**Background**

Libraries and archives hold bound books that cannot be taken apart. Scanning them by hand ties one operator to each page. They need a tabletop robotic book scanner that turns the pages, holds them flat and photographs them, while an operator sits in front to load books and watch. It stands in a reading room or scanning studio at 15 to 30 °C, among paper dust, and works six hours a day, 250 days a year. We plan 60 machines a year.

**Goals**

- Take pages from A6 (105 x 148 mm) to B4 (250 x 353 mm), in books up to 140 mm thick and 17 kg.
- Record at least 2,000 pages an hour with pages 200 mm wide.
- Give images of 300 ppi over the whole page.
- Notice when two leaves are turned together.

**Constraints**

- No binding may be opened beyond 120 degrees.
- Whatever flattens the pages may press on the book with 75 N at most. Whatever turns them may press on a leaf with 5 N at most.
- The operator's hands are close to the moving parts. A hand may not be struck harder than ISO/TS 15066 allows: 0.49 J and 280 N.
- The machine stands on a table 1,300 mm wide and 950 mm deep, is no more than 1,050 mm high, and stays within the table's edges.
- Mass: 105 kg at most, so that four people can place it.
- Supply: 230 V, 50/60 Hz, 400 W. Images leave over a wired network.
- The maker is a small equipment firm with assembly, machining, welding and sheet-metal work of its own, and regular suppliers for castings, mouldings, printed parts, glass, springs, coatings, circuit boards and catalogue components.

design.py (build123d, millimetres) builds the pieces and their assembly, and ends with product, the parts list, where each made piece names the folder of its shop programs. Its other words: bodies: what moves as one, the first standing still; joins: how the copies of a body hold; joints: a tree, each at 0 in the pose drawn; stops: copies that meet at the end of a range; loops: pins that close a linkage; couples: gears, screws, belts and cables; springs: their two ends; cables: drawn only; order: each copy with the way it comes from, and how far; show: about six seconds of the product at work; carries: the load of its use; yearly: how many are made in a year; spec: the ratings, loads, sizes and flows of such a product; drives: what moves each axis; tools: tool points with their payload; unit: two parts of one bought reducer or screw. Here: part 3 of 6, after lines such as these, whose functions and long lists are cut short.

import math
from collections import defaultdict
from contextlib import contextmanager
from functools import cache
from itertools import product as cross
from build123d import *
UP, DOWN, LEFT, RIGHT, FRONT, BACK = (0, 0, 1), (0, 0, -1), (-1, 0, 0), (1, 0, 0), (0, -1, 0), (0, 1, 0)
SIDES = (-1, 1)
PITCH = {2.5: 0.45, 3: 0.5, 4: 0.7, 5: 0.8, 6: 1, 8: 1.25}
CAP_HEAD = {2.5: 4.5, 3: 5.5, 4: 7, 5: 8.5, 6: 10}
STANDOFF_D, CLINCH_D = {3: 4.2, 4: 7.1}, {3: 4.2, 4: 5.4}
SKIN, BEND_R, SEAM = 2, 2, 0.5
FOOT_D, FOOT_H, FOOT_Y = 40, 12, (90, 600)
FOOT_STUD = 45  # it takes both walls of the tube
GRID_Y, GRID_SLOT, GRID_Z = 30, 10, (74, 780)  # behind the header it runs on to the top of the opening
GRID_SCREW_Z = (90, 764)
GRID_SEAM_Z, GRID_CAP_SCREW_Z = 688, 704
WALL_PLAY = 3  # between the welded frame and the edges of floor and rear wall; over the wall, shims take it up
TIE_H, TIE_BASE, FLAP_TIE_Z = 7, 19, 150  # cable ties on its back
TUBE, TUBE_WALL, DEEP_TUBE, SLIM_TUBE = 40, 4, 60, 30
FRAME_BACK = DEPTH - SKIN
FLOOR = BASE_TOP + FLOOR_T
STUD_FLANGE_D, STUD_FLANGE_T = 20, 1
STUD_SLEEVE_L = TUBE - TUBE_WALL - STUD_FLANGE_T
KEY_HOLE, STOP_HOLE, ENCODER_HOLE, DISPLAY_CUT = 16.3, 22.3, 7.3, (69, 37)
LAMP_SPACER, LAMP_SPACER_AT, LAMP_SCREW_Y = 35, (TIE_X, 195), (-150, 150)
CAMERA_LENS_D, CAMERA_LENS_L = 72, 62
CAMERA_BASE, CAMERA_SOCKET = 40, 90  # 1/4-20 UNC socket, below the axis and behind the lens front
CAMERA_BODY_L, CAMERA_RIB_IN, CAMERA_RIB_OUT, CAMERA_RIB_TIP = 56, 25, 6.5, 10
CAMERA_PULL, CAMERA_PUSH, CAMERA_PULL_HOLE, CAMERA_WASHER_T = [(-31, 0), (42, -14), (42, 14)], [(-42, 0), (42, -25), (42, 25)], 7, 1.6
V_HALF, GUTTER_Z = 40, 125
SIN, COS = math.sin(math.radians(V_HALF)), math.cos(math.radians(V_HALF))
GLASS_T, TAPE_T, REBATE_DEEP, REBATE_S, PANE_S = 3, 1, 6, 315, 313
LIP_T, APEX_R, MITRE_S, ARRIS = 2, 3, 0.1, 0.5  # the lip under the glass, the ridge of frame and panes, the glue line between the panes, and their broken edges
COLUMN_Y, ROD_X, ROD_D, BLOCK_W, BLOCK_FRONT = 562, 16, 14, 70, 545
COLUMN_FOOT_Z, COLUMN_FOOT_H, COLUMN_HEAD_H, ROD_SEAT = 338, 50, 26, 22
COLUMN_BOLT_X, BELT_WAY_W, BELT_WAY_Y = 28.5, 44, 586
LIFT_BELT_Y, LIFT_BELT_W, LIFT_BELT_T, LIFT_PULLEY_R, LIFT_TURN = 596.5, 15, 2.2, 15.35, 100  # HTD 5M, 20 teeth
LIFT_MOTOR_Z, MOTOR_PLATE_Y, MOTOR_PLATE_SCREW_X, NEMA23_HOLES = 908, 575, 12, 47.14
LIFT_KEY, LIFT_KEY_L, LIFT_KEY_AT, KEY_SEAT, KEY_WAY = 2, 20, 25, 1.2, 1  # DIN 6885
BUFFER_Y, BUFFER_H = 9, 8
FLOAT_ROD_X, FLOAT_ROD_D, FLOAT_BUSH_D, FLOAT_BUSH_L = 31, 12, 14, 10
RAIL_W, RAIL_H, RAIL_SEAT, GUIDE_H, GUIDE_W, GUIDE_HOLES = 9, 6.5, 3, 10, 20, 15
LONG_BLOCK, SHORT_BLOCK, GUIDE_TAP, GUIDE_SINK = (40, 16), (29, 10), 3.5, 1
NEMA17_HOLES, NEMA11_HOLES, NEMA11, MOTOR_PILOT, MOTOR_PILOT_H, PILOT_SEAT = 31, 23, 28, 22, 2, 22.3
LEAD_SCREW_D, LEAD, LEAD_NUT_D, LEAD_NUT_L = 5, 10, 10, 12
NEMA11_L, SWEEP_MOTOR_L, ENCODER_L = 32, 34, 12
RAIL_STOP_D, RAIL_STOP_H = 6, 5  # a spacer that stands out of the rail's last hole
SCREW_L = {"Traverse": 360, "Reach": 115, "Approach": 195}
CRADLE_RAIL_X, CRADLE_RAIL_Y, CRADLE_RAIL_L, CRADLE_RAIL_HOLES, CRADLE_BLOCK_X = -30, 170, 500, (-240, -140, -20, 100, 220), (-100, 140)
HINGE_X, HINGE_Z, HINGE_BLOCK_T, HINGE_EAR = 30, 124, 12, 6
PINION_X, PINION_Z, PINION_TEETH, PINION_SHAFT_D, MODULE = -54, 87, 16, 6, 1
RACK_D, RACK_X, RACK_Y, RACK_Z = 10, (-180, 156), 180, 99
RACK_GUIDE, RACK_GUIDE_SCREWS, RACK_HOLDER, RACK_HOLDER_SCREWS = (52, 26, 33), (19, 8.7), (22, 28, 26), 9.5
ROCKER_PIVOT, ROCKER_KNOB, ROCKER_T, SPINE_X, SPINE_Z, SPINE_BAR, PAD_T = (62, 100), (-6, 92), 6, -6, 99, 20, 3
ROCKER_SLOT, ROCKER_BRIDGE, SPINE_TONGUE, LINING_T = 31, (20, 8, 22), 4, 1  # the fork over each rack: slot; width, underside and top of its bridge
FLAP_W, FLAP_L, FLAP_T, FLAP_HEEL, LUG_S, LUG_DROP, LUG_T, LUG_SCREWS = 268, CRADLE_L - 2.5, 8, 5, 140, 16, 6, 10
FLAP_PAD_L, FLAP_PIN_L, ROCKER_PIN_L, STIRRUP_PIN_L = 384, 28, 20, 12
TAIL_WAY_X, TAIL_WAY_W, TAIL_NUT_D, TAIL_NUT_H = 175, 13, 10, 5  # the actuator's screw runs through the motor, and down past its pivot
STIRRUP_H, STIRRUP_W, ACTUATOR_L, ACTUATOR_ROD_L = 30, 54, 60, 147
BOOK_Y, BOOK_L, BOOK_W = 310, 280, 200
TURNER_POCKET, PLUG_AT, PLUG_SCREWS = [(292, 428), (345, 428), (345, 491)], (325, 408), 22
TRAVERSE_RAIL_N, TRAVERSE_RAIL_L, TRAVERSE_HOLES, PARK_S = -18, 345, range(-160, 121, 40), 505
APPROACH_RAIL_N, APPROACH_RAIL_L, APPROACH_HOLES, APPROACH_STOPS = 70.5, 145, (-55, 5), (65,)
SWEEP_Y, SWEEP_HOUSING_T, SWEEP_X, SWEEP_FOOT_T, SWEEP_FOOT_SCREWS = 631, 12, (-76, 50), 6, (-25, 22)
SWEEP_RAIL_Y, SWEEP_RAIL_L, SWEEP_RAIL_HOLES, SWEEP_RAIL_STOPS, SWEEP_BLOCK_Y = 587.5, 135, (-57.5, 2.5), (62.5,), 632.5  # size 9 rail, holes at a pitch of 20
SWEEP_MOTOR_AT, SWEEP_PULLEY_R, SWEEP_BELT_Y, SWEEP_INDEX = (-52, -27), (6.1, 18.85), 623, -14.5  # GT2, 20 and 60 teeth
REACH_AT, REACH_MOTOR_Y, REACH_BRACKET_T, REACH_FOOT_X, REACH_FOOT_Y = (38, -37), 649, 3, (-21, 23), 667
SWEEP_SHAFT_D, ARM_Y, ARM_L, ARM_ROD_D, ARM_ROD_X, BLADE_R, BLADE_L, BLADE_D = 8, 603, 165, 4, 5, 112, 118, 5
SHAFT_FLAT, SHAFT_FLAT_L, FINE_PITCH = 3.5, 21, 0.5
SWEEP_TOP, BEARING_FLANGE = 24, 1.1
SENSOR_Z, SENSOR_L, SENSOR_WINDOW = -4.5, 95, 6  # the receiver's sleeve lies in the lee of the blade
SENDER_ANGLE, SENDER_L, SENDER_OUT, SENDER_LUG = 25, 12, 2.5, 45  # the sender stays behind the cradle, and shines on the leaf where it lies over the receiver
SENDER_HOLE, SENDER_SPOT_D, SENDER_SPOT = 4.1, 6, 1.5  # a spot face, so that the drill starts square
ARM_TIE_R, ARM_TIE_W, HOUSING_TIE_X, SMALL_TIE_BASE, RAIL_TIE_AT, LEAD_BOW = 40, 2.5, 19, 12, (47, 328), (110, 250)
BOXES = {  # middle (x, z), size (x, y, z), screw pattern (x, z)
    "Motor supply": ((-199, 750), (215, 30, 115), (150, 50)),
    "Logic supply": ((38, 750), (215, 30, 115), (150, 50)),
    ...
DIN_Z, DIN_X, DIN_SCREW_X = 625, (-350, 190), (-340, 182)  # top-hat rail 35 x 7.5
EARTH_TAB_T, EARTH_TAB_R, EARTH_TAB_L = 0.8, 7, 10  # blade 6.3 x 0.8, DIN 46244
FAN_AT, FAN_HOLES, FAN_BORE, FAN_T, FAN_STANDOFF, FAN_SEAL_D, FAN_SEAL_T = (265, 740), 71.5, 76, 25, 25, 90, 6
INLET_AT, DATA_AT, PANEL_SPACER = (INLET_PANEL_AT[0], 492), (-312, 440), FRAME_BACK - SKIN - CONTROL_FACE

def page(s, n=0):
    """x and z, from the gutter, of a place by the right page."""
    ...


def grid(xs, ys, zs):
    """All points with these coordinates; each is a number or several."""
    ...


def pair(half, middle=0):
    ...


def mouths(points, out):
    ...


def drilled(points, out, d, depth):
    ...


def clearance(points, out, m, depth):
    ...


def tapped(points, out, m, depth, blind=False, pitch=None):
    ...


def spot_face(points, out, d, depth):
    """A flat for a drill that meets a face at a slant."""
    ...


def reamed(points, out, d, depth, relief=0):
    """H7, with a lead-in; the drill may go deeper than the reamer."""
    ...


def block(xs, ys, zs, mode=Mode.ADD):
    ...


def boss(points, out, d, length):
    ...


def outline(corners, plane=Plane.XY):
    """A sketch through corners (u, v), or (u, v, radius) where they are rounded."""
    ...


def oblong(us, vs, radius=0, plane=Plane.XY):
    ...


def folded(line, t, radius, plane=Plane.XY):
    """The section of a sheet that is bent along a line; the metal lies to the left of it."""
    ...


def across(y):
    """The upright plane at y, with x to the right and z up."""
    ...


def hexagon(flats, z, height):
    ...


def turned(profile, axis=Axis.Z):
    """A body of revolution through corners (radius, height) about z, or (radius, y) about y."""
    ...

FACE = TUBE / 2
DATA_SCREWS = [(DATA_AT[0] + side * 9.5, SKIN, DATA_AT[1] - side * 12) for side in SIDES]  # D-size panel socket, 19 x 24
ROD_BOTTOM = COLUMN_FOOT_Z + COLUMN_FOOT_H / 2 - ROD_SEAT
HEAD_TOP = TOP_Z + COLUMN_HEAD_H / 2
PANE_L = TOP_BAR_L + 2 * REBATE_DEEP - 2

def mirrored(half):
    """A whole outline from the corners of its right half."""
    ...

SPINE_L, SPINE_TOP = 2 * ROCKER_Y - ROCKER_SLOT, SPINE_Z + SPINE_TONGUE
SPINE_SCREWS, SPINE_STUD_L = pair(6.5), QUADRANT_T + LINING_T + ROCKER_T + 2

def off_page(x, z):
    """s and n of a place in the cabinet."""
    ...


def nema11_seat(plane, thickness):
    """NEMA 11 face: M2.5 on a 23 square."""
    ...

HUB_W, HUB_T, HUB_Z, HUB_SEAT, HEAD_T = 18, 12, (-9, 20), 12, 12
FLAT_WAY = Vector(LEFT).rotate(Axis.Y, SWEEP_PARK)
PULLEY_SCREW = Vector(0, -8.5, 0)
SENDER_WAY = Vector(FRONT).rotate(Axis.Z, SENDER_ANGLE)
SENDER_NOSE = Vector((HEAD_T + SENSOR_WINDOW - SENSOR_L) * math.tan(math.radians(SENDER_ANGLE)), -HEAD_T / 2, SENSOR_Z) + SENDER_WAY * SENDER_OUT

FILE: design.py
@cache
def make_arm_head():
    """Slides on the arm's rods to suit the page; a thin lug holds the sender. The origin is the blade's axis."""
    with BuildPart() as head:
        extrude(outline([(10, -9, 2), (10, 12, 2), (-10, 12, 2), (-10, 0, 4.5), (-SENDER_LUG, 0, 3), (-SENDER_LUG, -9, 3)], across(0)), HEAD_T / 2, both=True)
        block((-SENDER_LUG, -10), (0, HEAD_T / 2), (-9, 12), Mode.SUBTRACT)  # room for the sender's lead before the rear wall
        reamed(grid(pair(ARM_ROD_X), 0, 12), UP, ARM_ROD_D + 0.05, 21)
        reamed([(0, -HEAD_T / 2, 0)], FRONT, 4, HEAD_T)
        drilled([(0, -HEAD_T / 2, SENSOR_Z)], FRONT, 2.6, HEAD_T)
        spot_face([SENDER_NOSE], SENDER_WAY, SENDER_SPOT_D, SENDER_OUT + SENDER_SPOT)
        drilled([SENDER_NOSE - SENDER_WAY * (SENDER_OUT + SENDER_SPOT)], SENDER_WAY, SENDER_HOLE, SENDER_L - SENDER_OUT - SENDER_SPOT)
        tapped([(ARM_ROD_X, HEAD_T / 2, 4)], BACK, 3, HEAD_T / 2)
    return head.part


@cache
def make_blade():
    """A polished rod with a tapered nose, which enters the buckle of the leaf."""
    r = BLADE_D / 2
    with BuildPart() as blade:
        turned([(0, 0), (1.7, 0), (1.98, 0.6), (1.98, HEAD_T), (r, HEAD_T), (r, BLADE_L - 12), (1, BLADE_L), (0, BLADE_L)])
    return blade.part


@cache
def make_reach_bracket():
    """The origin is the motor's face, on its axis."""
    bottom = FLOOR - GUTTER_Z - REACH_AT[1]
    with BuildPart() as bracket:
        extrude(folded([(-REACH_BRACKET_T, 17), (-REACH_BRACKET_T, bottom), (FRAME_BACK - WALL_PLAY - REACH_MOTOR_Y, bottom)], REACH_BRACKET_T, 4, Plane.YZ.offset(REACH_FOOT_X[0] - 6)), REACH_FOOT_X[1] - REACH_FOOT_X[0] + 12)
        nema11_seat(Plane.XZ.offset(REACH_BRACKET_T), REACH_BRACKET_T)
        clearance(grid(REACH_FOOT_X, REACH_FOOT_Y - REACH_MOTOR_Y, bottom), DOWN, 4, REACH_BRACKET_T)
    return bracket.part


# ---------------------------------------------------------------- Standard parts
ORIGIN = [(0, 0, 0)]
KEY_SIZE = {2.5: 2, 3: 2.5, 4: 3, 5: 4, 6: 5, 6.35: 4.8}


def socket(flats, top, depth):
    with BuildSketch(Plane.XY.offset(top)) as section:
        RegularPolygon(flats / 2, 6, major_radius=False)
    extrude(section.sketch, amount=-depth, mode=Mode.SUBTRACT)


def shank(d, length):
    return [(0, -length), (0.38 * d, -length), (d / 2, 0.12 * d - length)]


@cache
def make_cap_screw(d, length):
    """ISO 4762."""
    r = CAP_HEAD.get(d, 9.5) / 2
    with BuildPart() as screw:
        turned([*shank(d, length), (d / 2, 0), (r, 0), (r, 0.9 * d), (r - 0.1 * d, d), (0, d)])
        socket(KEY_SIZE[d], d, 0.55 * d)
    return screw.part


@cache
def make_button_screw(d, length):
    """ISO 7380."""
    head = 5.25 if d == 6 else 0.95 * d
    with BuildPart() as screw:
        turned([*shank(d, length), (d / 2, 0), (head, 0), (head, 0.08 * d), (head - 0.09 * d, 0.22 * d), (0.38 * d, 0.55 * d), (0, 0.55 * d)])
        socket(0.6 * d, 0.55 * d, 0.35 * d)
    return screw.part


@cache
def make_countersunk_screw(d, length):
    """ISO 10642."""
    with BuildPart() as screw:
        turned([*shank(d, length), (d / 2, -0.62 * d), (1.12 * d, 0), (0, 0)])
        socket(0.6 * d, 0, 0.44 * d)
    return screw.part


@cache
def make_set_screw(d, length):
    """ISO 4026."""
    with BuildPart() as screw:
        turned([*shank(d, length), (d / 2, 0), (0, 0)])
        socket(d / 2, 0, 0.39 * length)
    return screw.part


@cache
def make_dowel(d, length):
    """ISO 2338."""
    with BuildPart() as pin:
        boss(ORIGIN, UP, d, length)
        chamfer(pin.edges().filter_by(GeomType.CIRCLE), d / 10)
    return pin.part


@cache
def make_pull_dowel(d, length):
    """DIN 7979 D; its pulling thread lies at z = 0."""
    with BuildPart() as pin:
        add(make_dowel(d, length))
        drilled(ORIGIN, DOWN, 3, 6)
    return pin.part


@cache
def make_parallel_key():
    """DIN 6885 A; it lies along x."""
    with BuildPart() as key:
        with BuildSketch():
            SlotOverall(LIFT_KEY_L, LIFT_KEY)
        extrude(amount=LIFT_KEY)
    return key.part


@cache
def make_stud(d, length):
    with BuildPart() as stud:
        turned([(0, 0), (d / 2, 0), (d / 2, length - 0.12 * d), (0.38 * d, length), (0, length)])
    return stud.part


@cache
def make_bonding_stud(length):
    with BuildPart() as stud:
        add(make_stud(5, length))
        boss(ORIGIN, UP, STUD_FLANGE_D, STUD_FLANGE_T)
    return stud.part


@cache
def make_ring(bore, d, length):
    """Bushes, washers, standoffs and bearing rings."""
    with BuildPart() as ring:
        boss(ORIGIN, UP, d, length)
        drilled(ORIGIN, DOWN, bore, length)
    return ring.part


@cache
def make_nut(d, flats, height):
    with BuildPart() as nut:
        hexagon(flats, 0, height)
        drilled(ORIGIN, DOWN, d, height)
    return nut.part


@cache
def make_clinch_nut(m, d, height):
    with BuildPart() as nut:
        turned([(m / 2, -0.9), (CLINCH_D[m] / 2, -0.9), (CLINCH_D[m] / 2, 0), (d / 2, 0), (d / 2, height), (m / 2, height)])
    return nut.part


@cache
def make_cable_tie(base):
    """The lead runs along x."""
    with BuildPart() as tie:
        extrude(oblong(pair(base / 2), pair(base / 2), 1), 3.5)
        boss([(-2, 0, TIE_H)], RIGHT, 8, 4)
        drilled([(2, 0, TIE_H)], RIGHT, 4.2, 4)
    return tie.part


@cache
def make_arm_tie():
    """Drawn tight round both rods; the leads run between them."""
    with BuildPart() as tie:
        with BuildSketch():
            SlotCenterToCenter(2 * ARM_ROD_X, ARM_ROD_D + 2)
            with Locations((0, -ARM_ROD_D)):
                Rectangle(4, 3)
            SlotCenterToCenter(2 * ARM_ROD_X, ARM_ROD_D, mode=Mode.SUBTRACT)
        extrude(amount=ARM_TIE_W / 2, both=True)
    return tie.part

@cache
def make_flanged_ring(bore, d, length, flange_d, flange_t):
    with BuildPart() as bush:
        turned([(bore / 2, -flange_t), (flange_d / 2, -flange_t), (flange_d / 2, 0), (d / 2, 0), (d / 2, length), (bore / 2, length)])
    return bush.part


@cache
def make_levelling_foot():
    with BuildPart() as foot:
        turned([(0, -FOOT_H), (FOOT_D / 2 - 2, -FOOT_H, 1), (FOOT_D / 2, 0), (4, 0), (4, FOOT_STUD), (0, FOOT_STUD)])
    return foot.part


@cache
def make_stop_post(d, height):
    with BuildPart() as post:
        turned([(0, -6), (2, -6), (2, 0), (d / 2, 0), (d / 2, height, 1), (0, height)])
    return post.part


@cache
def make_upper_buffer():
    with BuildPart() as buffer:
        turned([(0, -3), (4.2, -3), (5, 0), (0, 0)])
    return buffer.part


@cache
def make_grommet(d):
    r = d / 2
    with BuildPart() as grommet:
        turned([(r - 2, -2), (r + 2, -2), (r + 2, 0), (r, 0), (r, SKIN), (r + 0.8, SKIN), (r - 0.5, SKIN + 2), (r - 2, SKIN + 2)])
    return grommet.part


@cache
def make_lamp_spacer():
    with BuildPart() as spacer:
        hexagon(5.5, 0, LAMP_SPACER)
        boss(ORIGIN, DOWN, 3, 5)
        drilled([(0, 0, LAMP_SPACER)], UP, 3, 8)
    return spacer.part


@cache
def make_panel_spacer():
    with BuildPart() as spacer:
        hexagon(7, 0, PANEL_SPACER)
        drilled(ORIGIN, DOWN, 4, 10)
        drilled([(0, 0, PANEL_SPACER)], UP, 4, 10)
    return spacer.part


@cache
def make_earth_tab():
    """An eye with an upright blade."""
    with BuildPart() as tab:
        boss(ORIGIN, UP, 10, EARTH_TAB_T)
        extrude(folded([(0, 0), (EARTH_TAB_R + EARTH_TAB_T / 2, 0), (EARTH_TAB_R + EARTH_TAB_T / 2, EARTH_TAB_L)], EARTH_TAB_T, EARTH_TAB_T, across(0)), 6.3 / 2, both=True)
        drilled(ORIGIN, DOWN, 5.3, EARTH_TAB_T)
    return tab.part


@cache
def make_magnet():
    with BuildPart() as magnet:
        boss(ORIGIN, UP, 3, 2)
    return magnet.part


# ---------------------------------------------------------------- Guides, belts and gears
@cache
def make_rail(length, holes):
    """Along x, with a race in each flank."""
    half = [(RAIL_W / 2, 0), (RAIL_W / 2, 3.5), (RAIL_W / 2 - 1, 4.5), (RAIL_W / 2, 5.5), (RAIL_W / 2, RAIL_H)]
    with BuildPart() as rail:
        extrude(outline(mirrored(half), Plane.YZ), length / 2, both=True)
        clearance(grid(holes, 0, RAIL_H), UP, 3, RAIL_H)
        drilled(grid(holes, 0, RAIL_H), UP, 6, RAIL_H - RAIL_SEAT)
    return rail.part


@cache
def make_guide_block(length, pitch):
    r = RAIL_W / 2 + 0.03
    half = [(r, 0), (r, 3.5), (r - 1, 4.5), (r, 5.5), (r, RAIL_H + 0.05)]
    with BuildPart() as runner:
        block(pair(length / 2), pair(GUIDE_W / 2), (2, GUIDE_H))
        extrude(outline(mirrored(half), Plane.YZ), length / 2, both=True, mode=Mode.SUBTRACT)
        drilled(grid(pair(pitch / 2), pair(GUIDE_HOLES / 2), GUIDE_H), UP, 3, GUIDE_TAP)
    return runner.part


@cache
def make_lift_rod():
    with BuildPart() as rod:
        boss(ORIGIN, UP, ROD_D, HEAD_TOP - ROD_BOTTOM)
        chamfer(rod.edges().filter_by(GeomType.CIRCLE), 0.8)
    return rod.part


def flanged(radius, width, bore):
    """A belt pulley about y, drawn at the tips of its teeth."""
    rim, half = radius + 2.7, width / 2 + 0.5
    turned([(bore / 2, -half - 1), (rim, -half - 1), (rim, -half), (radius, -half), (radius, half), (rim, half), (rim, half + 1), (bore / 2, half + 1)], Axis.Y)


@cache
def make_lift_pulley():
    with BuildPart() as pulley:
        flanged(LIFT_PULLEY_R, LIFT_BELT_W, 8)
        boss([(0, 9, 0)], BACK, 20, 8)
        drilled([(0, 17, 0)], BACK, 8, 8)
        block(pair(LIFT_KEY / 2), (-9, 17), (0, 4 + KEY_WAY), Mode.SUBTRACT)
        drilled([(0, 13, 10)], UP, 4, 8)
    return pulley.part


@cache
def make_idler_wheel():
    with BuildPart() as wheel:
        flanged(LIFT_PULLEY_R, LIFT_BELT_W, 12.06)
    return wheel.part


@cache
def make_idler_hub():
    half = LIFT_BELT_Y - BELT_WAY_Y
    with BuildPart() as hub:
        turned([(3.05, -half), (7.5, -half), (7.5, -9.05), (6, -9.05), (6, 9.05), (7.5, 9.05), (7.5, half), (3.05, half)], Axis.Y)
    return hub.part


@cache
def make_belt(r0, r1, distance, width, t):
    """From the origin along x; its teeth are left off"""
    lean = Vector(r0 - r1, math.sqrt(distance**2 - (r0 - r1) ** 2)) / distance
    with BuildPart() as belt:
        with BuildSketch(across(0)):
            for more, mode in ((t, Mode.ADD), (0, Mode.SUBTRACT)):
                a, b = lean * (r0 + more), Vector(distance, 0) + lean * (r1 + more)
                with BuildLine() as run:
                    Line(a, b)
                    ThreePointArc(b, (distance + r1 + more, 0), (b.X, -b.Y))
                    Line((b.X, -b.Y), (a.X, -a.Y))
                    ThreePointArc((a.X, -a.Y), (-r0 - more, 0), a)
                make_face(mode=mode)
        extrude(amount=width / 2, both=True)
    return belt.part


@cache
def make_small_sweep_pulley():
    with BuildPart() as pulley:
        flanged(SWEEP_PULLEY_R[0], 6, 5.04)
        block(pair(1.6), pair(4.5), (2.02, 2.6))
    return pulley.part


@cache
def make_large_sweep_pulley():
    with BuildPart() as pulley:
        flanged(SWEEP_PULLEY_R[1], 6, SWEEP_SHAFT_D)
        boss([(0, -4.5, 0)], FRONT, 16, 8)
        boss([(0, 4.5, 0)], BACK, 10.5, SWEEP_Y - BEARING_FLANGE - SWEEP_BELT_Y - 4.5)
        drilled([(0, -12.5, 0)], FRONT, SWEEP_SHAFT_D, 30)
        drilled([PULLEY_SCREW + FLAT_WAY * 8], FLAT_WAY, 4, 6)
        drilled([(0, 4.5, SWEEP_INDEX)], BACK, 5, 9)  # the home switch sees this hole
    return pulley.part


@cache
def make_rack():
    """Round, with its teeth underneath; a gap lies under the origin."""
    pitch, line, flank = math.pi * MODULE, MODULE - RACK_D / 2, math.tan(math.radians(20)) * MODULE
    ends = [x - PINION_X for x in RACK_X]
    gaps = [k * pitch for k in range(math.ceil(ends[0] / pitch) + 1, int((ends[1] - RACK_HOLDER[0]) / pitch))]
    wide = pitch / 4 + 0.03
    teeth = [c for x in gaps for c in ((x - wide - 1.2 * flank, line - 1.2 * MODULE), (x - wide + 1.25 * flank, line + 1.25 * MODULE), (x + wide - 1.25 * flank, line + 1.25 * MODULE), (x + wide + 1.2 * flank, line - 1.2 * MODULE))]
    with BuildPart() as rack:
        boss([(ends[0], 0, 0)], RIGHT, RACK_D, ends[1] - ends[0])
        extrude(outline([*teeth, (teeth[-1][0], -RACK_D), (teeth[0][0], -RACK_D)], across(0)), RACK_D, both=True, mode=Mode.SUBTRACT)
    return rack.part


@cache
def make_pinion():
    """Involute, 20 degrees; a tooth points up."""
    pitch_r = PINION_TEETH * MODULE / 2
    base_r, involute = pitch_r * math.cos(math.radians(20)), lambda a: math.tan(a) - a
    half = lambda r: (math.pi * MODULE / 4 - 0.03) / pitch_r + involute(math.radians(20)) - involute(math.acos(min(base_r / r, 1)))
    radii = [pitch_r - 1.25 * MODULE, base_r, pitch_r - 0.25 * MODULE, pitch_r, pitch_r + 0.33 * MODULE, pitch_r + 0.66 * MODULE, pitch_r + MODULE]
    tooth = [(r, -half(r)) for r in radii] + [(r, half(r)) for r in radii[::-1]]
    with BuildPart() as pinion:
        extrude(outline([(r * math.sin(a + k * math.tau / PINION_TEETH), r * math.cos(a + k * math.tau / PINION_TEETH)) for k in range(PINION_TEETH) for r, a in tooth], across(0)), 5, both=True)
        boss([(0, 5, 0)], BACK, 13, 16)
        drilled([(0, -5, 0)], FRONT, PINION_SHAFT_D, 26)
        drilled([(0, 17, 6.5)], UP, 3, 5)
    return pinion.part


@cache
def make_set_collar():
    with BuildPart() as collar:
        boss(ORIGIN, BACK, 13, 8)
        drilled(ORIGIN, FRONT, PINION_SHAFT_D, 8)
        drilled([(0, 4, 6.5)], UP, 3, 5)
    return collar.part


def knurled_knob(d, height, neck):
    turned([(0, 0), (7, 0), (7, neck), (d / 2, neck, 1), (d / 2, height, 1.5), (d / 2 - 2.5, height), (d / 2 - 2.5, height - 0.5), (0, height - 0.5)])
    with PolarLocations(d / 2 + 0.3, 24):
        Cylinder(0.8, 2 * height, mode=Mode.SUBTRACT)


@cache
def make_width_knob():
    with BuildPart() as knob:
        knurled_knob(26, 20, 8)
        drilled(ORIGIN, DOWN, PINION_SHAFT_D, 14)
        drilled([(0, 7, 4)], BACK, 3, 5)
    return knob.part


@cache
def make_spine_knob():
    with BuildPart() as knob:
        knurled_knob(23, 24, 12)
        boss(ORIGIN, DOWN, 6, SPINE_STUD_L)
    return knob.part


@cache
def make_width_lever():
    with BuildPart() as lever:
        turned([(0, -23), (3, -23), (3, 0), (6.5, 0), (6.5, 6), (7.5, 8), (7, 27, 2), (3, 27), (3, 30), (0, 30)])
        extrude(outline([(0, 15), (-40, 26, 2), (-39, 32, 2), (0, 25)], Plane.YZ), 3.5, both=True)
    return lever.part


@cache
def make_drag_plunger():
    with BuildPart() as plunger:
        turned([(0, 0), (2.5, 0), (2.5, 3), (4, 3), (4, 22), (0, 22)])
        socket(4, 22, 4)
    return plunger.part


# ---------------------------------------------------------------- Motors: the face lies at z = 0, the body below it
def stepper(size, length, holes, m, pilot=(MOTOR_PILOT, MOTOR_PILOT_H)):
    """End bells, a slimmer stack between them, the pilot, tapped holes and the plug for its lead."""
    for top, bottom, cut in ((0, -length / 5, 0.07), (-length / 5, -0.8 * length, 0.16), (-0.8 * length, -length, 0.07)):
        extrude(outline(mirrored([(size * (0.5 - cut), -size / 2), (size / 2, size * (cut - 0.5)), (size / 2, size * (0.5 - cut)), (size * (0.5 - cut), size / 2)]), Plane.XY.offset(bottom)), top - bottom)
    boss(ORIGIN, UP, *pilot)
    drilled(grid(pair(holes / 2), pair(holes / 2), 0), UP, m, 4.5)
    block((size / 2, size / 2 + 4), pair(6), (1 - length, 7 - length))


def rear_encoder(size, z):
    extrude(oblong(pair(size / 2), pair(size / 2), size / 6, Plane.XY.offset(z)), -ENCODER_L)


def rotor_room(d, length):
    """The bore for a shaft, and the room of the rotor between its bearings."""
    drilled([(0, 0, 2)], UP, d + 0.06, length)
    drilled([(0, 0, -5.95)], UP, 2 * d + 0.4, length - 13.9)


def rotor(d, length, shaft):
    turned([(0, 3 - length), (d / 2, 3 - length), (d / 2, 8 - length), (d, 8 - length), (d, -6), (d / 2, -6), (d / 2, shaft - 0.4), (d / 2 - 0.4, shaft), (0, shaft)])


@cache
def make_lift_motor():
    with BuildPart() as motor:
        stepper(57, 80, NEMA23_HOLES, 5, (38.1, 1.6))
        drilled(grid(pair(NEMA23_HOLES / 2), pair(NEMA23_HOLES / 2), 0), UP, 5, 8)
        boss([(0, 0, -80)], DOWN, 54, 38)  # brake
        extrude(oblong(pair(25), pair(25), 6, Plane.XY.offset(-138)), 20)  # encoder
        rotor_room(8, 80)
    return motor.part


@cache
def make_lift_rotor():
    with BuildPart() as shaft:
        rotor(8, 80, 38)
        with BuildSketch(across(KEY_SEAT - 4)):
            with Locations((0, LIFT_KEY_AT)):
                SlotOverall(LIFT_KEY_L, LIFT_KEY, rotation=90)
        extrude(amount=KEY_SEAT, dir=FRONT, mode=Mode.SUBTRACT)
    return shaft.part


@cache
def make_sweep_motor():
    with BuildPart() as motor:
        stepper(42, SWEEP_MOTOR_L, NEMA17_HOLES, 3)
        rear_encoder(36, -SWEEP_MOTOR_L)
        rotor_room(5, SWEEP_MOTOR_L)
    return motor.part


@cache
def make_sweep_rotor():
    with BuildPart() as shaft:
        rotor(5, SWEEP_MOTOR_L, 24.5)
        block(pair(3), (2, 3), (9, 25), Mode.SUBTRACT)
    return shaft.part


@cache
def make_screw_motor(brake=0):
    with BuildPart() as motor:
        stepper(NEMA11, NEMA11_L, NEMA11_HOLES, 2.5)
        if brake:
            boss([(0, 0, -NEMA11_L)], DOWN, NEMA11 - 1, brake)
        rear_encoder(NEMA11 - 2, -NEMA11_L - brake)
        rotor_room(LEAD_SCREW_D, NEMA11_L)
    return motor.part


@cache
def make_lead_screw(length):
    with BuildPart() as screw:
        rotor(LEAD_SCREW_D, NEMA11_L, length)
    return screw.part


@cache
def make_approach_motor():
    with BuildPart() as motor:
        stepper(NEMA11, NEMA11_L, NEMA11_HOLES, 2.5)
        rear_encoder(NEMA11 - 2, -NEMA11_L)
        drilled([(0, 0, 2)], UP, LEAD_SCREW_D + 0.06, NEMA11_L + ENCODER_L + 2)
    return motor.part


@cache
def make_stroke_motor():
    with BuildPart() as motor:
        stepper(NEMA11, NEMA11_L, NEMA11_HOLES, 2.5)
        rear_encoder(NEMA11 - 2, -NEMA11_L)
        boss(ORIGIN, UP, 13, 38)
        drilled([(0, 0, 38)], UP, 5.06, 68)
    return motor.part


@cache
def make_stroke_rod():
    """The origin lies on its M4 end, at the face of the knuckle."""
    with BuildPart() as rod:
        turned([(0, -68), (2.5, -68), (2.5, -4), (2, -4), (2, 8), (0, 8)])
    return rod.part


@cache
def make_flap_motor():
    """It stands on its tapped face; the rod leaves at the other end."""
    with BuildPart() as motor:
        stepper(42, ACTUATOR_L, NEMA17_HOLES, 3)
        boss([(0, 0, -ACTUATOR_L)], DOWN, 10, 4)  # short, so that the clevis clears it when the flap is lowest
        drilled([(0, 0, MOTOR_PILOT_H)], UP, 5.06, MOTOR_PILOT_H + ACTUATOR_L + 4)
    return motor.part


@cache
def make_flap_rod():
    """The origin is the pin of its clevis."""
    with BuildPart() as rod:
        extrude(outline(mirrored([(4.5, -17, 1), (4.5, 4.5, 4)]), across(0)), 6, both=True)
        block(pair(5), pair(LUG_T / 2 + 0.1), (-13, 5), Mode.SUBTRACT)
        drilled([(0, 6, 0)], BACK, 4.05, 12)
        boss([(0, 0, -17)], DOWN, 5, ACTUATOR_ROD_L - 17)
    return rod.part


# ---------------------------------------------------------------- Glass, cameras, sensors, controls and the book
@cache
def make_pane():
    """Its lower edge is ground to a mitre, and rounded square to that; the two panes make one blunt ridge."""
    centre = Vector(MITRE_S + APEX_R * COS / SIN, APEX_R)
    with BuildPart() as pane:
        with BuildSketch(across(0)):
            with BuildLine():
                ridge = CenterArc(centre, APEX_R, 180 + V_HALF, 90 - V_HALF)
                Polyline(ridge @ 1, (PANE_S - ARRIS, 0), (PANE_S, ARRIS), (PANE_S, GLASS_T - ARRIS), (PANE_S - ARRIS, GLASS_T), (MITRE_S + GLASS_T * COS / SIN, GLASS_T), ridge @ 0)
            make_face()
        extrude(amount=PANE_L / 2, both=True)
    return pane.part


@cache
def make_camera():
    """It looks along z from the front of its lens; y is its top."""
    r, mount = CAMERA_LENS_D / 2, -CAMERA_LENS_L
    with BuildPart() as camera:
        extrude(oblong((-78, 62), (-CAMERA_BASE, 45), 10, Plane.XY.offset(mount)), -CAMERA_BODY_L)
        extrude(outline([(-32, 40), (32, 40), (20, 66, 6), (-20, 66, 6)], Plane.XY.offset(mount + 6)), -62)  # prism
        extrude(oblong((-78, -46), (-CAMERA_BASE, 36), 10, Plane.XY.offset(mount)), 18)  # grip
        turned([(0, mount), (r - 4, mount), (r - 4, mount + 8), (r - 1, mount + 10), (r - 1, -36), (r, -35), (r, -14), (r - 1.5, -13), (r - 1.5, -6), (r - 0.5, -5), (r - 0.5, 0),
                (r - 4, 0), (r - 4, -4), (r - 9, -5), (r - 9, -7), (r - 16, -10), (r - 26, -7.5), (0, -7)])
        boss([(40, 45, mount - 25)], BACK, 20, 6)  # mode dial
        drilled([(0, -CAMERA_BASE, -CAMERA_SOCKET)], FRONT, 6.35, 7)
    return camera.part


@cache
def make_light_grid():
    """A slim bar behind the slot of the post; the origin lies between its screws."""
    half, middle = (GRID_Z[1] - GRID_Z[0]) / 2 + 8, sum(GRID_SCREW_Z) / 2
    with BuildPart() as bar:
        extrude(oblong(pair(FACE), (-20, 0), 2), half, both=True)
        for side in SIDES:  # the seam and the sunk screw of its cap
            block((side * (FACE - 1), side * FACE), (-20, 0), pair(0.75, GRID_SEAM_Z - middle), Mode.SUBTRACT)
            drilled([(side * FACE, GRID_Y - SKIN - TUBE, GRID_CAP_SCREW_Z - middle)], (side, 0, 0), 5, 1)
        clearance(grid(0, 0, pair((GRID_SCREW_Z[1] - GRID_SCREW_Z[0]) / 2)), BACK, 4, 20)
    return bar.part


@cache
def make_barrel(d, length):
    """Proximity switches, the Hall sensor and the leaf sensor's sender."""
    with BuildPart() as barrel:
        boss(ORIGIN, UP, d, length)
        chamfer(barrel.edges().filter_by(GeomType.CIRCLE), 0.3)
    return barrel.part


@cache
def make_leaf_sensor():
    """A sleeve with a tapered nose."""
    with BuildPart() as sleeve:
        turned([(0, 0), (1.25, 0), (1.25, SENSOR_L - 5), (0.3, SENSOR_L), (0, SENSOR_L)])
    return sleeve.part


@cache
def make_key():
    with BuildPart() as key:
        turned([(0, -18), (8, -18), (8, 0), (11, 0), (11, 0.6), (9.5, 1.5), (0, 1.5)])
    return key.part


@cache
def make_stop_switch():
    with BuildPart() as switch:
        turned([(0, -24), (11, -24), (11, 0), (15, 0), (15, 5, 1), (7, 5), (7, 12), (0, 12)])
    return switch.part


@cache
def make_stop_button():
    with BuildPart() as button:
        turned([(7, 7), (15.5, 7), (16.5, 12), (16.5, 22, 3), (0, 24), (0, 12), (7, 12)])
    return button.part


@cache
def make_display():
    with BuildPart() as display:
        extrude(oblong(pair(38), pair(22), 2), 1)
        extrude(oblong(pair(DISPLAY_CUT[0] / 2 - 0.5), pair(DISPLAY_CUT[1] / 2 - 0.5), 1), -14)
        block(pair(33), pair(17), (0.6, 1), Mode.SUBTRACT)
    return display.part


@cache
def make_encoder():
    with BuildPart() as encoder:
        block(pair(7), pair(7), (-9, 0))
        boss(ORIGIN, UP, 7, 7)
        boss(ORIGIN, UP, 6, 16)
        block(pair(3), (1.5, 3), (8, 16), Mode.SUBTRACT)
    return encoder.part


@cache
def make_jog_knob():
    with BuildPart() as knob:
        turned([(8, 3.5), (20, 3.5), (21, 9), (21, 18.5, 2.5), (0, 18.5), (0, 16), (2.99, 16), (2.99, 8), (8, 8)])
        block(pair(3), (1.5, 3.2), (8, 16))
    return knob.part


@cache
def make_turner_socket():
    """D-sub 25 in a hood; the origin lies between its screws, on the plate."""
    with BuildPart() as hood:
        extrude(oblong(pair(26), (-23, 16), 1.5, across(0)), 15)
        extrude(outline([(-20.5, -12, 1.5), (20.5, -12, 1.5), (19, -3.5, 1.5), (-19, -3.5, 1.5)], Plane.XY.offset(-23)), -6)
        clearance(grid(pair(PLUG_SCREWS), -15, 0), FRONT, 3, 15)
    return hood.part


@cache
def make_turner_plug():
    with BuildPart() as plug:
        extrude(oblong(pair(26), (-15, 0), 2, Plane.XY.offset(-24)), -14)
        extrude(outline([(-20.5, -12, 1.5), (20.5, -12, 1.5), (19, -3.5, 1.5), (-19, -3.5, 1.5)], Plane.XY.offset(-23)), -6, mode=Mode.SUBTRACT)
    return plug.part


@cache
def make_box(name):
    """A cased unit with four M4 holes in its base, at y = 0, and a row of terminals along its lower edge."""
    _, (wide, deep, high), (screws_x, screws_z) = BOXES[name]
    with BuildPart() as box:
        extrude(oblong(pair(wide / 2), pair(high / 2), 2, across(0)), deep, dir=BACK)
        block(pair(wide / 2 - 6), (deep - 12, deep), (-high / 2, 12 - high / 2), Mode.SUBTRACT)
        for k in range(4):
            block(pair(wide / 2 - 12), (deep - 1.5, deep), pair(2, high / 2 - 14 - 10 * k), Mode.SUBTRACT)
        drilled(grid(pair(screws_x / 2), 0, pair(screws_z / 2)), FRONT, 4, 6)
    return box.part


@cache
def make_din_rail():
    """EN 60715, 35 x 7.5."""
    half = [(0, 13.5), (6.5, 13.5), (6.5, 17.5), (7.5, 17.5), (7.5, 12.5), (1, 12.5)]
    with BuildPart() as rail:
        extrude(outline(half + [(y, -z) for y, z in half[::-1]], Plane.YZ.offset(DIN_X[0])), DIN_X[1] - DIN_X[0])
        clearance(grid(DIN_SCREW_X, 0, 0), FRONT, 4, 1)
    return rail.part


@cache
def make_din_unit(width, depth):
    """DIN 43880: the shoulder stands 44 over the rail."""
    half = [(3, 45), (3, 18.5), (6, 16.9), (6.5, 16.9), (6.5, 17.5), (7.5, 17.5)]
    front = [(depth, -22.5), (51.5, -22.5), (51.5, -45)]
    with BuildPart() as unit:
        extrude(outline(half + [(y, -z) for y, z in half[::-1]] + front[::-1] + [(y, -z) for y, z in front], Plane.YZ), width / 2, both=True)
    return unit.part


@cache
def make_fan():
    with BuildPart() as fan:
        extrude(oblong(pair(40), pair(40), 4), FAN_T)
        drilled([(0, 0, FAN_T)], UP, FAN_BORE, FAN_T)
        boss(ORIGIN, UP, 32, FAN_T - 1)
        with Locations((0, 0, 1.5)):
            Box(78, 4, 3)
            Box(4, 78, 3)
        with Locations((0, 0, 14)):
            with PolarLocations(25, 7):
                Box(21, 20, 1.2, rotation=(35, 0, 0))
        drilled(grid(pair(FAN_HOLES / 2), pair(FAN_HOLES / 2), 0), DOWN, 4.4, FAN_T)
    return fan.part


@cache
def make_mains_inlet():
    """Its flange lies behind the panel, at y = 0."""
    with BuildPart() as inlet:
        extrude(oblong(pair(25), pair(27), 4, across(0)), 5)
        extrude(oblong(pair(14), pair(23.5), 2, across(SKIN + 1)), 40)
        extrude(outline([(-12, -20), (12, -20), (12, -8), (8, -4), (-8, -4), (-12, -8)], across(SKIN + 1)), 16, mode=Mode.SUBTRACT)
        block(pair(9), (SKIN + 1, SKIN + 4), (7, 19))  # mains switch
        drilled(grid(pair(20), 0, 0), BACK, 3.2, 5)
    return inlet.part


@cache
def make_data_socket():
    with BuildPart() as jack:
        extrude(oblong(pair(13), pair(15.5), 3, across(0)), 5)
        boss([(0, SKIN, 0)], FRONT, 23.6, 30)
        block(pair(6), (SKIN - 14, SKIN), pair(5), Mode.SUBTRACT)
        drilled([(x - DATA_AT[0], 0, z - DATA_AT[1]) for x, _, z in DATA_SCREWS], BACK, 3.2, 5)
    return jack.part


BOOK_T = -(off_page(HINGE_X, HINGE_Z)[1] + FLAP_T / 2 + PAD_T)
LEAF_N, LEAF_ROOT, LEAF_FOLD = (-0.7, -0.3), 1, 88


@cache
def make_book():
    """Open in the V; x runs up the right page."""
    spine = SPINE_TOP + PAD_T - GUTTER_Z
    half = [(0, -0.7 / SIN), page(BOOK_W, -0.7), page(BOOK_W + 4, 2 - BOOK_T), page(BOOK_W + 4, -BOOK_T), page((spine + BOOK_T * SIN) / COS, -BOOK_T)]
    with BuildPart() as book:
        extrude(outline([off_page(x, GUTTER_Z + z) for x, z in mirrored(half)], across(0)), BOOK_L / 2, both=True)
    return book.part


@cache
def make_leaf(width):
    """One of the three panels in which the leaf buckles"""
    with BuildPart() as leaf:
        block((0, width), pair(BOOK_L / 2), LEAF_N)
    return leaf.part


# ---------------------------------------------------------------- What each piece is
DARK, BLACK_ANODISED, SILVER = "#38353d paint", "#26242a anodised", "aluminium"
TUBING, SHEET, PLATE = "aluminium 6063-T6", "aluminium 5052-H32", "aluminium 6061-T6"
PIECES = {}


def made(material, finish, *names):
    for name in names:
        PIECES[name] = {"folder": name.lower().replace(" ", "_"), "material": material, "finish": finish}


def bought(name, sold_as, finish=None, grams=None, threads=(), **more):
    PIECES[name] = {"bought": sold_as, **{key: value for key, value in dict(finish=finish, grams=grams, threads=list(threads), **more).items() if value}}


def thread(points, way, d, length, male=False, pitch=None):
    return [{"male": male, "d": d, "pitch": pitch or PITCH[d], "from": list(p), "to": list(Vector(p) + Vector(way) * length)} for p in points]


def motor_threads(holes, m, depth=4.5):
    return thread(grid(pair(holes / 2), pair(holes / 2), 0), DOWN, m, depth)


made(TUBING, "black paint", "Base front rail", "Base middle rail", "Base rear rail", "Base side rail", "Front upright", "Rear upright", "Panel stub",
     "Camera rail", "Header rail", "Lower column rail", "Upper column rail", "Roof tie")
made(TUBING, SILVER, "Roof post")
made(SHEET, DARK, "Header", "Roof", "Side panel", "Rear wall", "Ledge top", "Ledge cheek", "Ledge tray", "Home bracket")
made(SHEET, "#101012 paint", "Rear cover", "Control hood", "Sweep hood", "Control plate", "Inlet panel")
made(SHEET, "#232228 paint", "Floor", "Left liner", "Right liner", "Ceiling", "Camera bracket", "Camera rib", "Lamp tray", "Reach bracket")
made(PLATE, BLACK_ANODISED, "Rosette", "V frame", "Top bar", "Cradle base", "Width slide", "Spine rocker", "Spine bar", "Pivot block", "Flap lug",
     "Sweep foot", "Sweep housing", "Arm hub", "Arm head", "Carriage", "Belt slider", "Screw anchor", "Stroke mount", "Knuckle", "Camera plate", "Flap trim")
made(PLATE, "#45444a anodised", "Carriage plate", "Wedge", "Platen carrier", "Flap", "Left hinge block", "Right front block", "Right rear block", "Rack holder")
made(SHEET, "#45444a anodised", "Wing plate")
made(PLATE, SILVER, "Ledge rib", "Column foot", "Column head", "Lift motor plate", "Belt clamp",
     "Turner plate", "Traverse mount", "Traverse end", "Turner carriage", "Nut block", "Approach slide", "Outrigger")
made("stainless steel 304", "stainless steel", "Stirrup")
made("stainless steel 303", "stainless steel", "Pinion shaft", "Float rod", "Sweep shaft", "Arm rod", "Blade")
made("brass C360", "brass", "Clamp shoe")
made("spring steel", "steel", "Finger spring", "Float spring")
made("ABS", "#2c2b31 plastic", "Dome")
made("acrylic", "white plastic", "Diffuser")
made("PET", "#666b78 plastic", "Overlay")
made("acetal (POM)", "black plastic", "Rack guide")
made("phenolic laminate", "#5a3c22 plastic", "Glide strip")
made("PA12", "black plastic", "Finger")
made("silicone", "white plastic", "Finger tip")
made("felt", "#3a3a40 plastic", "Flap pad", "Spine pad")
made("foam", "#303030 plastic", "Pane tape", "Fan seal")
made("FR4", "white plastic", "LED board")
made("FR4", "#1d6b3a plastic", "Stepper board")

bought("Levelling foot", f"rubber machine foot 40 x 12, stud M8 x {FOOT_STUD}", "black rubber", 45, thread(ORIGIN, UP, 8, FOOT_STUD, True))
bought("Stop post", "rubber buffer 14 x 17, stud M4", "black rubber", 5, thread(ORIGIN, DOWN, 4, 6, True))
bought("Lower buffer", f"rubber buffer 10 x {BUFFER_H}, stud M4", "black rubber", 2, thread(ORIGIN, DOWN, 4, 6, True))
bought("Upper buffer", "FOOT 10x3", "black rubber")
bought("Grommet", "push-in cable grommet for a 16 hole", "black rubber", 1, material="rubber")
bought("Lamp grommet", "push-in cable grommet for a 10 hole", "black rubber", 0.4, material="rubber")
bought("Rail sleeve", "push-in cable sleeve 18 x 40", "black plastic", 3, material="PA6")
bought("Floor sleeve", "push-in cable sleeve 18 x 5", "black plastic", 0.5, material="PA6")
bought("Lock washer", "toothed lock washer DIN 6798 A 5.3", "zinc steel", 0.3)
bought("Earth washer", "toothed lock washer DIN 6798 A 4.3", "zinc steel", 0.2)
for name, base, grams in (("Cable tie", TIE_BASE, 1), ("Small cable tie", SMALL_TIE_BASE, 0.6)):
    bought(name, f"cable tie on a self-adhesive base {base} x {base}", "black plastic", grams, material="PA6")
bought("Arm tie", f"cable tie {ARM_TIE_W} x 100", "black plastic", 0.2, material="PA6")
bought("Lamp spacer", "hexagon spacer M3 x 35, male and female", "steel", 6, thread(ORIGIN, DOWN, 3, 5, True) + thread([(0, 0, LAMP_SPACER)], DOWN, 3, 8))
for name, length in (("Roof stud", 12), ("Header stud", 50)):
    bought(name, f"bonding stud M5 x {length} on a perforated base of 20", "stainless steel", round(2 + length / 7), thread([(0, 0, STUD_FLANGE_T)], UP, 5, length - STUD_FLANGE_T, True))
bought("Stud sleeve", f"spacer sleeve 5.3 x 10 x {STUD_SLEEVE_L}", "aluminium", 5, material=PLATE)
bought("Wall shim", f"spacer sleeve 4.3 x 8 x {WALL_PLAY}", "aluminium", 0.3, material=PLATE)
bought("Rail stop", f"spacer sleeve 3.2 x {RAIL_STOP_D} x {RAIL_STOP_H}", "brass", 0.8, material="brass C360")
bought("Spring seat", "large washer ISO 7093, 6.4 x 18 x 1.6", "zinc steel", 2.8)
bought("Camera washer", f"heavy washer DIN 7349, 4.3 x 12 x {CAMERA_WASHER_T}", "zinc steel", 1.2)
bought("Friction washer", f"nitrile washer 6.4 x 14 x {LINING_T}, 80 Shore A", "black rubber", 0.2, material="rubber NBR")
bought("Lift key", f"parallel key DIN 6885 A, {LIFT_KEY} x {LIFT_KEY} x {LIFT_KEY_L}", "steel", 0.6, material="steel C45")
bought("Earth stud", "STUD M5x12")
bought("Wall standoff", "STANDOFF M4x8", "blackened steel")
bought("Board standoff", "STANDOFF M3x8")
bought("Fan standoff", f"STANDOFF M4x{FAN_STANDOFF}")
bought("Panel spacer", f"hexagon spacer M4 x {PANEL_SPACER}, tapped at both ends", "steel", 14, thread(ORIGIN, UP, 4, 10) + thread([(0, 0, PANEL_SPACER)], DOWN, 4, 10))
bought("Earth tab", "angled blade terminal 6.3 x 0.8 with an M5 eye", "brass", 1, material="brass C260")
for m in (3, 4, 5):
    bought(f"Nut M{m}", f"ISO4032 M{m}")
for m in CLINCH_D:
    bought(f"Clinch nut M{m}", f"CLINCH M{m}")
bought("Magnet", "MAGNET 3x2")
bought("Sweep bearing outer", "flanged ball bearing F688 ZZ, 8 x 16 x 5", "steel", 3)
bought("Sweep bearing inner", PIECES["Sweep bearing outer"]["bought"], "steel", 1)
for name, size in {"Carriage dowel": "3x14", "Wedge dowel": "4x16", "Clevis pin": "4x12", "Finger pin": "3x14", "Sweep stop": "4x45", "Turner dowel": "4x12", "Camera dowel": "4x10"}.items():
    bought(name, f"ISO2338 {size}")
for name, length in {"Flap pin": FLAP_PIN_L, "Rocker pin": ROCKER_PIN_L, "Stirrup pin": STIRRUP_PIN_L}.items():
    bought(name, f"hardened dowel pin DIN 7979 D, 5 m6 x {length}, with an M3 pulling thread", "steel", round(0.15 * length - 0.3, 1), material="bearing steel 100Cr6")
bought("Float bush", f"polymer bush {FLOAT_ROD_D} x {FLOAT_BUSH_D} x {FLOAT_BUSH_L}", "#c9c29a plastic", 0.6, material="acetal (POM)")
bought("Screw bush", "polymer bush 5 x 7 x 5", "#c9c29a plastic", 0.1, material="acetal (POM)")
bought("Flap bush", "polymer flanged bush 5 x 7 x 11", "#c9c29a plastic", 0.4, material="acetal (POM)")
bought("Shaft bush", "polymer bush 6 x 8 x 12", "#c9c29a plastic", 0.4, material="acetal (POM)")
bought("Lift rod", "hardened and ground shaft 14 h6", "chrome", 630, material="hardened shaft steel")
bought("Ball bushing", "sealed compact linear ball bushing 14 x 21 x 28", "steel", 21)
for name, length, runner, (block_l, hole_pitch) in [("Cradle rail", CRADLE_RAIL_L, "Cradle block", LONG_BLOCK), ("Traverse rail", TRAVERSE_RAIL_L, "Traverse block", LONG_BLOCK),
                                                   ("Approach rail", APPROACH_RAIL_L, "Approach block", SHORT_BLOCK), ("Reach rail", SWEEP_RAIL_L, "Reach block", SHORT_BLOCK)]:
    bought(name, f"miniature ball guide size 9 with wipers, {length} long", "stainless steel", round(0.38 * length))
    bought(runner, PIECES[name]["bought"], "stainless steel", round(0.62 * block_l), thread(grid(pair(hole_pitch / 2), pair(GUIDE_HOLES / 2), GUIDE_H), DOWN, 3, GUIDE_TAP))
bought("Lift motor", "closed-loop stepper motor NEMA 23, 48 V 4 A 2.2 N m, keyed shaft 8 x 38, with sine-cosine safety encoder and spring-applied brake 24 V 2 N m", "black paint", 1580, motor_threads(NEMA23_HOLES, 5, 8))
bought("Lift rotor", PIECES["Lift motor"]["bought"], "steel", 120)
bought("Lift pulley", "timing pulley HTD 5M, 20 teeth, for a 15 belt, bore 8 with keyway", "aluminium", 45, thread([(0, 13, 10)], DOWN, 4, 6 - KEY_WAY))
bought("Idler wheel", "ball-bearing idler pulley HTD 5M, 20 teeth", "aluminium", 35)
bought("Idler hub", PIECES["Idler wheel"]["bought"], "steel", 15)
bought("Lift belt", f"timing belt HTD 5M x 15, {2 * (LIFT_MOTOR_Z - COLUMN_FOOT_Z) + LIFT_TURN} long", "black rubber", 65, material="rubber")
bought("Sweep motor", "stepper motor NEMA 17, 24 V 1 A 0.22 N m, with encoder", "black paint", 235, motor_threads(NEMA17_HOLES, 3))
bought("Sweep rotor", PIECES["Sweep motor"]["bought"], "steel", 17)
bought("Small sweep pulley", "timing pulley GT2, 20 teeth, D bore 5", "black paint", 4)
bought("Large sweep pulley", "timing pulley GT2, 60 teeth, with an index hole", "black paint", 30, thread([PULLEY_SCREW + FLAT_WAY * 8], -FLAT_WAY, 4, 4))
bought("Sweep belt", "timing belt GT2 x 6, 200 long", "black rubber", 2, material="rubber")
for axis, extras, grams in (("Traverse", "encoder, spring-applied brake 0.05 N m", 170), ("Reach", "encoder", 110)):
    length = SCREW_L[axis]
    bought(f"{axis} motor", f"stepper motor NEMA 11, 24 V 0.7 A 0.06 N m, with {extras}, lead screw 5 x {LEAD} x {length} and nut", "black paint", grams, motor_threads(NEMA11_HOLES, 2.5))
    bought(f"{axis} screw", PIECES[f"{axis} motor"]["bought"], "stainless steel", round(20 + 0.14 * length))
    bought(f"{axis} nut", PIECES[f"{axis} motor"]["bought"], "bronze", 6)
bought("Approach motor", "non-captive stepper linear actuator NEMA 11, 24 V 0.7 A, lead 5, with encoder", "#8d8d92 paint", 115, motor_threads(NEMA11_HOLES, 2.5))
bought("Approach screw", PIECES["Approach motor"]["bought"], "stainless steel", 25)
bought("Stroke motor", "captive stepper linear actuator NEMA 11, 24 V 0.7 A, lead 8, stroke 40, with encoder", "black paint", 125, motor_threads(NEMA11_HOLES, 2.5))

bought("Stroke rod", PIECES["Stroke motor"]["bought"], "stainless steel", 11, thread([(0, 0, -4)], UP, 4, 12, True))
bought("Flap motor", "non-captive stepper linear actuator NEMA 17, 60 long, 24 V 1.4 A 375 N, self-locking lead 1, with encoder and clevis", "#4a4a50 paint", 450, motor_threads(NEMA17_HOLES, 3))
bought("Flap rod", PIECES["Flap motor"]["bought"], "stainless steel", 30)
bought("Tail nut", f"round nut {TAIL_NUT_D} x {TAIL_NUT_H} for a 5 x 1 lead screw", "brass", 2.5, material="brass C360")
bought("Rack", "round rack, module 1, 10 x 336", "stainless steel", 185, material="stainless steel 303")
bought("Pinion", "spur gear, module 1, 16 teeth, with hub", "steel", 25, thread([(0, 17, 6.5)], DOWN, 3, 3.5), material="steel C45")
bought("Set collar", "set collar 6 x 13 x 8", "steel", 6, thread([(0, 4, 6.5)], DOWN, 3, 3.5))
bought("Width knob", "knurled aluminium knob 26, bore 6", "aluminium", 19, thread([(0, 7, 4)], FRONT, 3, 4), material="aluminium 6061-T6")
bought("Spine knob", f"knurled aluminium knob 23, stud M6 x {SPINE_STUD_L}", "aluminium", 20, thread(ORIGIN, DOWN, 6, SPINE_STUD_L, True), material="aluminium 6061-T6")
bought("Width lever", "adjustable clamp lever 40, stud M6 x 23", "black paint", 35, thread(ORIGIN, DOWN, 6, 23, True), material="zinc")
bought("Drag plunger", "spring plunger M8 with an acetal tip, 10 N", "blackened steel", 6, thread([(0, 0, 3)], UP, 8, 19, True))
bought("Pane", f"toughened glass pane 3 mm, coated on both faces; before toughening, one edge is mitred and polished to R{APEX_R}, and the others are arrised", "clear", 930, material="glass")
bought("Camera", "APS-C reflex camera 24 MP, 8 V 8 W, with 30 mm lens", "black plastic", 1100, thread([(0, -CAMERA_BASE, -CAMERA_SOCKET)], BACK, 6.35, 7, pitch=1.27))
bought("Camera screw", "socket cap screw 1/4-20 UNC x 3/8", "steel", 5, thread(ORIGIN, DOWN, 6.35, 9.5, True, 1.27))
bought("Light grid", "safety light grid bar 24 V 3 W, 700 high", "#7a5e2c plastic", 470)
bought("Lift home switch", "inductive proximity switch M8, 24 V, 2 mm on all metals", "#b02020 plastic", 14, thread(ORIGIN, UP, 8, 32, True, 1))
bought("Switch nut", "thin nut M8 x 1", "steel", 2, thread(ORIGIN, UP, 8, 3, pitch=1))
bought("Sweep home switch", "inductive proximity switch M5 x 0.5, 24 V, 1.5 mm on all metals", "steel", 5, thread(ORIGIN, UP, 5, 25, True, FINE_PITCH))
bought("Fine nut", "ISO4035 M5x0.5")
bought("Contact switch", "inductive proximity switch in a plain 4 mm barrel, 24 V, 1.5 mm on all metals, with a spiral cord", "steel", 3)
bought("Hall sensor", "linear Hall sensor in a 4 mm barrel, 24 V, output 0 to 10 V", "black plastic", 1)
bought("Leaf sensor", "side-view light receiver in a 2.5 mm sleeve, 24 V, output 0 to 10 V", "stainless steel", 4)
bought("Leaf sender", "infrared light sender in a plain 4 mm barrel, 24 V", "stainless steel", 1)
bought("Key", "flush piezo key M16, 24 V", "#c9d3dc plastic", 12, thread(ORIGIN, DOWN, 16, 18, True, 1))
bought("Key nut", "thin nut M16 x 1", "steel", 3, thread(ORIGIN, UP, 16, 3, pitch=1))
bought("Stop switch", "emergency stop button 22 mm, two opening contacts, 24 V 2 A", "#f2c21b plastic", 25, thread(ORIGIN, DOWN, 22, 12, True, 1))
bought("Stop button", PIECES["Stop switch"]["bought"], "#e01820 plastic", 10)
bought("Stop nut", "thin nut M22 x 1", "black plastic", 2, thread(ORIGIN, UP, 22, 4, pitch=1))
bought("Display", "touch display 2.8 inch, 24 V 1 W, with an adhesive bezel", "#b9bcc0 plastic", 45, inside="#20242a plastic")
bought("Encoder", "panel rotary encoder M7, 24 V", "steel", 8, thread(ORIGIN, UP, 7, 7, True, 0.75))
bought("Encoder nut", "thin nut M7 x 0.75", "steel", 1, thread(ORIGIN, UP, 7, 2, pitch=0.75))
bought("Jog knob", "push-on knob 42 for a 6 mm D shaft", "white plastic", 18, material="ABS")
bought("Turner socket", "D-sub connector pair, 25 poles, in hoods", "#6f8296 plastic", 35)
bought("Turner plug", PIECES["Turner socket"]["bought"], "steel", 25)
for name, sold_as, grams in [("Motor supply", "enclosed power supply 230 V to 48 V 350 W", 760), ("Logic supply", "enclosed power supply 230 V to 24 V 200 W", 660),
                             ("Computer", "fanless quad-core box computer, 24 V 40 W, 4 TB", 1300), ("Lift driver", "closed-loop stepper driver 48 V 5.6 A with brake output and two-channel safe torque off", 280),
                             ("Shunt regulator", "shunt regulator with its own resistor, clamps a 48 V bus at 54 V, 50 W", 230)]:
    bought(name, sold_as, "aluminium", grams, thread(grid(pair(BOXES[name][2][0] / 2), 0, pair(BOXES[name][2][1] / 2)), BACK, 4, 6))
bought("DIN rail", "top-hat rail 35 x 7.5", "zinc steel", 150)
for name, sold_as, grams in [("Terminal block", "DIN rail terminal block with fuses, 230 V 10 A", 90), ("Contactor", "DIN rail contactor, coil 24 V, two poles 20 A at 60 V DC and a mirror contact", 190),
                             ("Inrush limiter", "DIN rail inrush limiter, two channels, 60 V DC 10 A", 80), ("Breaker", "DIN rail electronic circuit breaker 24 V, eight channels of 0.5 to 6 A", 170),
                             ("Safety relay", "DIN rail safety relay 24 V, three two-channel inputs, four instant and two delayed contacts, with a feedback loop", 260),
                             ("Speed monitor", "DIN rail safe speed monitor 24 V 2 W, for a sine-cosine encoder, with a limit for each direction", 170),
                             ("PLC", "DIN rail PLC 24 V 6 W, 16 inputs, 16 outputs (two for step pulses), two analogue inputs 0 to 10 V, two RS-485 ports and Ethernet", 420),
                             ("Lamp driver", "DIN rail LED dimmer 24 V 2 A", 70), ("Camera supply", "DIN rail converter 24 V to 8 V 3 A", 110)]:
    bought(name, sold_as, "#b8bcb8 plastic", grams)
bought("Fan", "fan 80 x 25, 24 V 2 W", "black plastic", 85)
bought("Mains inlet", "IEC C14 inlet with filter, fuse and two-pole switch, 230 V 6 A", "black plastic", 110)
bought("Data socket", "RJ45 panel socket, D size", "black plastic", 25)
bought("Book", "bound book 200 x 280", "#ddd5a8 paint", 1300, material="card", prop=True)
for name, grams in (("Leaf", 2.2), ("Leaf middle", 2.2), ("Leaf edge", 0.6)):
    bought(name, PIECES["Book"]["bought"], "#ddd5a8 paint", grams, material="card", prop=True, flexible=True)

# ---------------------------------------------------------------- Where each copy goes, in the order of assembly
PLACES, BODIES, JOINS, STEPS, MOVING = defaultdict(list), defaultdict(list, cabinet=[]), [], [[]], ["cabinet"]
SCREW_STANDARD = {"Cap": "ISO4762", "Button": "ISO7380", "Countersunk": "ISO10642", "Set": "ISO4026"}
HERE = Location()


def aim(point, out, x):
    return Plane(origin=point, z_dir=out, x_dir=x).location


def toward(frame, way):
    """A direction of that frame, in the cabinet."""
    return [round(v, 5) for v in (frame * Pos(way)).position - frame.position]


def spot(frame, *point):
    return [round(v, 3) for v in (frame * Pos(point)).position]


def lay(piece, places, body=None):
    """Gives copies their places and their body; returns their names."""
    places, before = places if isinstance(places, list) else [places], len(PLACES[piece])
    PLACES[piece] += places
    names = [f"{piece}-{before + k + 1}" for k in range(len(places))]
    BODIES[body or MOVING[-1]] += names
    return names


def put(names, way=None, travel=40, **how):
    STEPS[-1].append({"put": names, **({"from": list(way), "travel": travel} if way else {}), **how})


def join(names, others, kind):
    JOINS.extend([name, other, kind] for name in names for other in ([others] if isinstance(others, str) else others))


def fit(piece, places, way=None, travel=40, to=None, by=None, body=None, **how):
    names = lay(piece, places, body)
    put(names, way, travel, **how)
    if to:
        join(names, to, by)
    return names


def fasten(kind, m, length, frame, points, out, lift=0, finish=None, travel=0):
    """Screws whose heads bear "lift" outside these points of a frame."""
    piece = f"{kind} screw M{m}x{length}" + (" black" if finish else "")
    bought(piece, f"{SCREW_STANDARD[kind]} M{m}x{length}", finish)
    fit(piece, [frame * place * Pos(0, 0, lift) for place in mouths(points, out)], toward(frame, out), travel or length + 8)


def rail_stops(rail, holes):
    for x in holes:
        fit("Rail stop", rail * Pos(x, 0, RAIL_SEAT), toward(rail, UP), 20)
        fasten("Button", 3, 12, rail, [(x, 0, RAIL_SEAT + RAIL_STOP_H)], UP)


@contextmanager
def moving(body):
    MOVING.append(body)
    yield
    MOVING.pop()


@contextmanager
def bench(group, way=None, travel=40, **how):
    """What is built aside, and then put in as one."""
    STEPS.append([])
    yield
    steps = STEPS.pop()
    STEPS[-1].append({"group": group, "steps": steps})
    put([f"@{group}"], way, travel, **how)


BLACK = "blackened steel"
